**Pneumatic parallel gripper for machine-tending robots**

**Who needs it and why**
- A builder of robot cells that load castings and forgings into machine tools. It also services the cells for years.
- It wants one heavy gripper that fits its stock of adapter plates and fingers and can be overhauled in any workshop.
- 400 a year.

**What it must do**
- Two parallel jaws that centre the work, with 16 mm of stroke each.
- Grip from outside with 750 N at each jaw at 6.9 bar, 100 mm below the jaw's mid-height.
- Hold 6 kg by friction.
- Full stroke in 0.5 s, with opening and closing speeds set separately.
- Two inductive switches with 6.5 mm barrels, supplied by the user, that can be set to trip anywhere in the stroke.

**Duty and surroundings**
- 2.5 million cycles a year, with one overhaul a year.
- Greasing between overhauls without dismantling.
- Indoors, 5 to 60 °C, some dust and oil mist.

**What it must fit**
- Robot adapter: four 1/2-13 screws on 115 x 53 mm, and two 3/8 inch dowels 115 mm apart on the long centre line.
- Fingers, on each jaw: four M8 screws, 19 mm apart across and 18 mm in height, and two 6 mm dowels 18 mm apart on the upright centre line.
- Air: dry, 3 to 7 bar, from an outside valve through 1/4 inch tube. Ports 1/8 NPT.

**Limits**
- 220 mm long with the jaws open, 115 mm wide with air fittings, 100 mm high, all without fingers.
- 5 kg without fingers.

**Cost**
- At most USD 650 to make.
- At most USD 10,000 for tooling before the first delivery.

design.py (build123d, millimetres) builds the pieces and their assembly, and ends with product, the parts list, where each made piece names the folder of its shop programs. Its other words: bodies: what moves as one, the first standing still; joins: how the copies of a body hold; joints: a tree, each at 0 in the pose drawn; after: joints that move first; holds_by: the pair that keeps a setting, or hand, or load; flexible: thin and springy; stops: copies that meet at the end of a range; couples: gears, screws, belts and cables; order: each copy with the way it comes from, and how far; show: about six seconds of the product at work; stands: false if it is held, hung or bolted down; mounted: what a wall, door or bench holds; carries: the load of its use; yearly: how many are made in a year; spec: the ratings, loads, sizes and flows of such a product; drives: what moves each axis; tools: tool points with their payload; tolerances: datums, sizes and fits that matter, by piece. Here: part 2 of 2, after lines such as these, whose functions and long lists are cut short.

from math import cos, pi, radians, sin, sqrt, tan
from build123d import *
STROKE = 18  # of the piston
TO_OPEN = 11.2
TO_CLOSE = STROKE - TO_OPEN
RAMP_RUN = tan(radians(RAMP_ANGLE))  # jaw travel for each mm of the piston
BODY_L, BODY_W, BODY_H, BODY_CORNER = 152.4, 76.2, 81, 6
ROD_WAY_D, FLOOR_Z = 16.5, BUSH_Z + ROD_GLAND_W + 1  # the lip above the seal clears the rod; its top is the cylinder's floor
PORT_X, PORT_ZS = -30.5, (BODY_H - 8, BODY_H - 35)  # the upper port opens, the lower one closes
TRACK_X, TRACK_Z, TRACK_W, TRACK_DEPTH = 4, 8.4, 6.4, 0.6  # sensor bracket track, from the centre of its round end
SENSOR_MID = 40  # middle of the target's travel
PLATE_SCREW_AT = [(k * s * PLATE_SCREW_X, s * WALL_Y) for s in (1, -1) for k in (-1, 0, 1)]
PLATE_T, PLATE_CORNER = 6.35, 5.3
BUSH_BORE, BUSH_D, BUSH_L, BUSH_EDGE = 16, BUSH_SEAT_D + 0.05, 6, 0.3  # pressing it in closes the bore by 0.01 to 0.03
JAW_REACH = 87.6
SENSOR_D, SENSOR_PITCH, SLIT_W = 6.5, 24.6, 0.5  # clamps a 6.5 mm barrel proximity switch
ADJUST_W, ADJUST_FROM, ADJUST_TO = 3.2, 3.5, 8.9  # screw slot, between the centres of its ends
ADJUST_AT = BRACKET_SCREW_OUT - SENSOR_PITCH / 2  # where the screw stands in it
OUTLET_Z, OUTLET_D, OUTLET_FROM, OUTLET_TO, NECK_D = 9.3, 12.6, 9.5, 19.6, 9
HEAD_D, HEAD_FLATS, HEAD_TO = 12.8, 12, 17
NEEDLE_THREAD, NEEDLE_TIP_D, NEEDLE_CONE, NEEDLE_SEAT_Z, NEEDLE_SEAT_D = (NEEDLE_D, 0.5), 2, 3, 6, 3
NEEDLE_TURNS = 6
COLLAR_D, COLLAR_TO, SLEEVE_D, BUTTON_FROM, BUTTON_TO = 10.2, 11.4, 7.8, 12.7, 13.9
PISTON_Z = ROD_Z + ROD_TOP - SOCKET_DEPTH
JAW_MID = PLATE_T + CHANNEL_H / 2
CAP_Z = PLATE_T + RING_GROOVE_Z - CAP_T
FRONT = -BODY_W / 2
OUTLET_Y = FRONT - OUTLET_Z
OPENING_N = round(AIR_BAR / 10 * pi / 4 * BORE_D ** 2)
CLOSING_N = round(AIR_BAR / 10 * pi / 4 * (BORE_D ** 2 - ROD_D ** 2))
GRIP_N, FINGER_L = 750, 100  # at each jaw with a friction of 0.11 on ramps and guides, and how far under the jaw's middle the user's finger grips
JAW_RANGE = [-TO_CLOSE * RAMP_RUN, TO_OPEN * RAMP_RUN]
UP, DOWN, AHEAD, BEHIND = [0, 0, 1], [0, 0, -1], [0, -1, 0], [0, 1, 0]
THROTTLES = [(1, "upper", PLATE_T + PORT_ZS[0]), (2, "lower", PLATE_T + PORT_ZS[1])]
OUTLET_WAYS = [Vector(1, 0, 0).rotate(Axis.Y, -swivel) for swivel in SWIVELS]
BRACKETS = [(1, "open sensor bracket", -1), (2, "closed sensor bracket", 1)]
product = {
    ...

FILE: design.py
    "joints": [
        {"name": "piston", "type": "slide", "on": "frame", "moves": "piston", "at": [0, 0, PISTON_Z], "axis": DOWN, "range": [-TO_CLOSE, TO_OPEN]},
        {"name": "right jaw", "type": "slide", "on": "frame", "moves": "right jaw", "at": [BODY_L / 2, 0, JAW_MID], "axis": [1, 0, 0], "range": JAW_RANGE},
        {"name": "left jaw", "type": "slide", "on": "frame", "moves": "left jaw", "at": [-BODY_L / 2, 0, JAW_MID], "axis": [-1, 0, 0], "range": JAW_RANGE},
        # Set by hand: the two throttles, each freed by its locknut, and the two sensor brackets
        *[{"name": f"{name} needle", "type": "screw", "on": "frame", "moves": f"{name} needle", "at": [PORT_X, FRONT - HEAD_TO, z], "axis": BEHIND,
           "pitch": NEEDLE_THREAD[1], "range": [0, 360 * NEEDLE_TURNS], "after": {f"{name} locknut": 360 * NEEDLE_TURNS},
           "holds_by": [f"Flow control locknut-{k}", f"Flow control stem-{k}"]} for k, name, z in THROTTLES],
        *[{"name": f"{name} locknut", "type": "screw", "on": f"{name} needle", "moves": f"{name} locknut", "at": [PORT_X, FRONT - HEAD_TO, z], "axis": AHEAD,
           "pitch": NEEDLE_THREAD[1], "range": [0, 360 * NEEDLE_TURNS]} for k, name, z in THROTTLES],
        # With its screw in the outer, middle or inner hole, a switch trips 6.55 to 8, 2.55 to 6.7 or -1.45 to 2.7 mm from the middle of the jaw's stroke.
        # A bracket's range is that of its slot on the outer hole; a switch in the bore takes up the last 1.3 mm of it
        *[{"name": name, "type": "slide", "on": "frame", "moves": name, "at": [SENSOR_MID + way * SENSOR_PITCH / 2, FRONT, PLATE_T + TRACK_Z],
           "axis": [way, 0, 0], "range": [ADJUST_AT - ADJUST_TO, ADJUST_AT - ADJUST_FROM],
           "holds_by": [f"Bracket screw-{k}", f"Sensor bracket-{k}"]} for k, name, way in BRACKETS],
    ],
    "couples": [
        {"follows": "right jaw", "drive": "piston", "ratio": RAMP_RUN, "between": ["Jaw-1", "Wedge-1"]},
        {"follows": "left jaw", "drive": "piston", "ratio": RAMP_RUN, "between": ["Jaw-2", "Wedge-1"]},
    ],
    "stops": [
        {"joint": "piston", "at": TO_OPEN, "between": ["Wedge-1", "Cover plate-1"]},
        {"joint": "piston", "at": -TO_CLOSE, "between": ["Wedge-1", "Body-1"]},
    ],
    "drives": [{"joint": "piston", "by": ["Body-1", "Piston-1"], "rated": CLOSING_N, "peak": OPENING_N, "speed": 60, "brake": False}],
    "tools": [{"on": "Jaw-1", "at": [JAW_REACH, 0, JAW_MID], "payload_kg": 6}],
    "order": [
        {"put": ["Body-1"]},
        {"put": ["Rod seal-1"], "from": DOWN, "travel": 50},
        {"put": ["Rod bush-1"], "from": DOWN, "travel": 50},
        {"put": ["Plate dowel-1", "Plate dowel-2"], "from": DOWN, "travel": 15},
        {"group": "left jaw set", "steps": [
            {"put": ["Jaw-2"]},
            {"put": ["Target-1"], "from": DOWN, "travel": 10},
            {"put": ["Target screw-1"], "from": DOWN, "travel": 15}]},
        {"group": "drive", "steps": [
            {"put": ["Wedge-1"]},
            {"put": ["Rod-1"], "from": UP, "travel": 25},
            {"put": ["Jaw-1"], "from": BEHIND, "travel": 35},
            {"put": ["@left jaw set"], "from": AHEAD, "travel": 45}]},
        {"put": ["@drive"], "from": DOWN, "travel": 65},
        {"group": "cover", "steps": [
            {"put": ["Cover plate-1"]},
            {"put": ["Guide pin-1"], "from": UP, "travel": 10}]},
        {"put": ["@cover"], "from": DOWN, "travel": 35},
        {"put": [f"Plate screw-{k + 1}" for k in range(len(PLATE_SCREW_AT))], "from": DOWN, "travel": 25},
        {"group": "piston set", "steps": [
            {"put": ["Piston-1"]},
            {"put": ["Piston seal-1"], "from": UP, "travel": 10},
            {"put": ["Screw seal-1"], "from": UP, "travel": 5}]},
        {"put": ["@piston set"], "from": UP, "travel": 35},
        {"put": ["Piston screw-1"], "from": UP, "travel": 40},
        {"group": "cap set", "steps": [
            {"put": ["Cap-1"]},
            {"put": ["Cap seal-1"], "from": DOWN, "travel": 6}]},
        {"put": ["@cap set"], "from": UP, "travel": 15},
        {"put": ["Retaining ring-1"], "from": UP, "travel": 10},
        {"put": ["Sensor bracket-1", "Sensor bracket-2"], "from": AHEAD, "travel": 10},
        {"put": ["Bracket screw-1", "Bracket screw-2"], "from": AHEAD, "travel": 20},
        *[{"group": f"{name} air inlet", "steps": [
            {"put": [f"Flow control {part}-{k}" for part in ("elbow", "stem", "locknut", "needle")]},
            {"put": [f"Fitting body-{k}", f"Fitting release ring-{k}"], "from": list(way), "travel": 12}]}
          for (k, name, z), way in zip(THROTTLES, OUTLET_WAYS)],
        *[{"put": [f"@{name} air inlet"], "from": AHEAD, "travel": 15} for k, name, z in THROTTLES],
        {"put": ["Grease plug-1"], "from": BEHIND, "travel": 12},
        {"put": ["Type label-1", "Brand label-1"], "from": BEHIND, "travel": 5},
    ],
    "show": [
        {"move": {"piston": TO_OPEN}, "seconds": 1},
        {"move": {"piston": -TO_CLOSE}, "seconds": 1.4},
        {"move": {"piston": TO_OPEN}, "seconds": 1.4},
        {"move": {"piston": -TO_CLOSE}, "seconds": 1.4},
        {"move": {"piston": 0}, "seconds": 0.8},
    ],
    # The bush's press fit alone holds it against the air behind the rod seal
    "tolerances": {"Rod bush": {"features": [{"at": [BUSH_D / 2, 0, BUSH_L / 2], "size": "js7"}]}},
    "carries": [{"on": ["Jaw-1", "Jaw-2"], "newtons": 60}],
    "stands": False,
    "mounted": ["Body-1"],
    "spec": {
        "size": [2 * JAW_REACH, None, PLATE_T + BODY_H],
        "grams": 4100,
        "mates": [["Body-1", "1/2-13"], ["Body-1", "1/8 NPT"], ["Jaw-1", "M8"], ["Jaw-2", "M8"]],
        "work": [{"drive": "piston", "by": "fluid", "out": f"{side} jaw", "travel": round(STROKE * RAMP_RUN, 1), "newtons": GRIP_N, "rated": CLOSING_N} for side in ("right", "left")],
        "loads": [{"in": "Body-1", "bar": 7}, {"in": "Cap-1", "bar": 7}, {"joint": "piston", "newtons": OPENING_N},
                  *[{"on": f"Jaw-{k}", "newtons": GRIP_N, "way": [s, 0, 0], "at": [s * JAW_REACH, 0, JAW_MID - FINGER_L]} for k, s in ((1, 1), (2, -1))]],
        "flows": [{"of": "air", "bar": 7, "bore": 2, "in": list(Vector(PORT_X, OUTLET_Y, z) + way * (OUTLET_TO + BUTTON_FROM)), "out": [-20, -15, room],
                   "open": {f"{name} needle": 0}, "shut": {f"{name} locknut": 360 * NEEDLE_TURNS, f"{name} needle": 360 * NEEDLE_TURNS}}
                  for (k, name, z), way, room in zip(THROTTLES, OUTLET_WAYS, (CAP_Z - 3, PLATE_T + FLOOR_Z + 3))],
    },
}
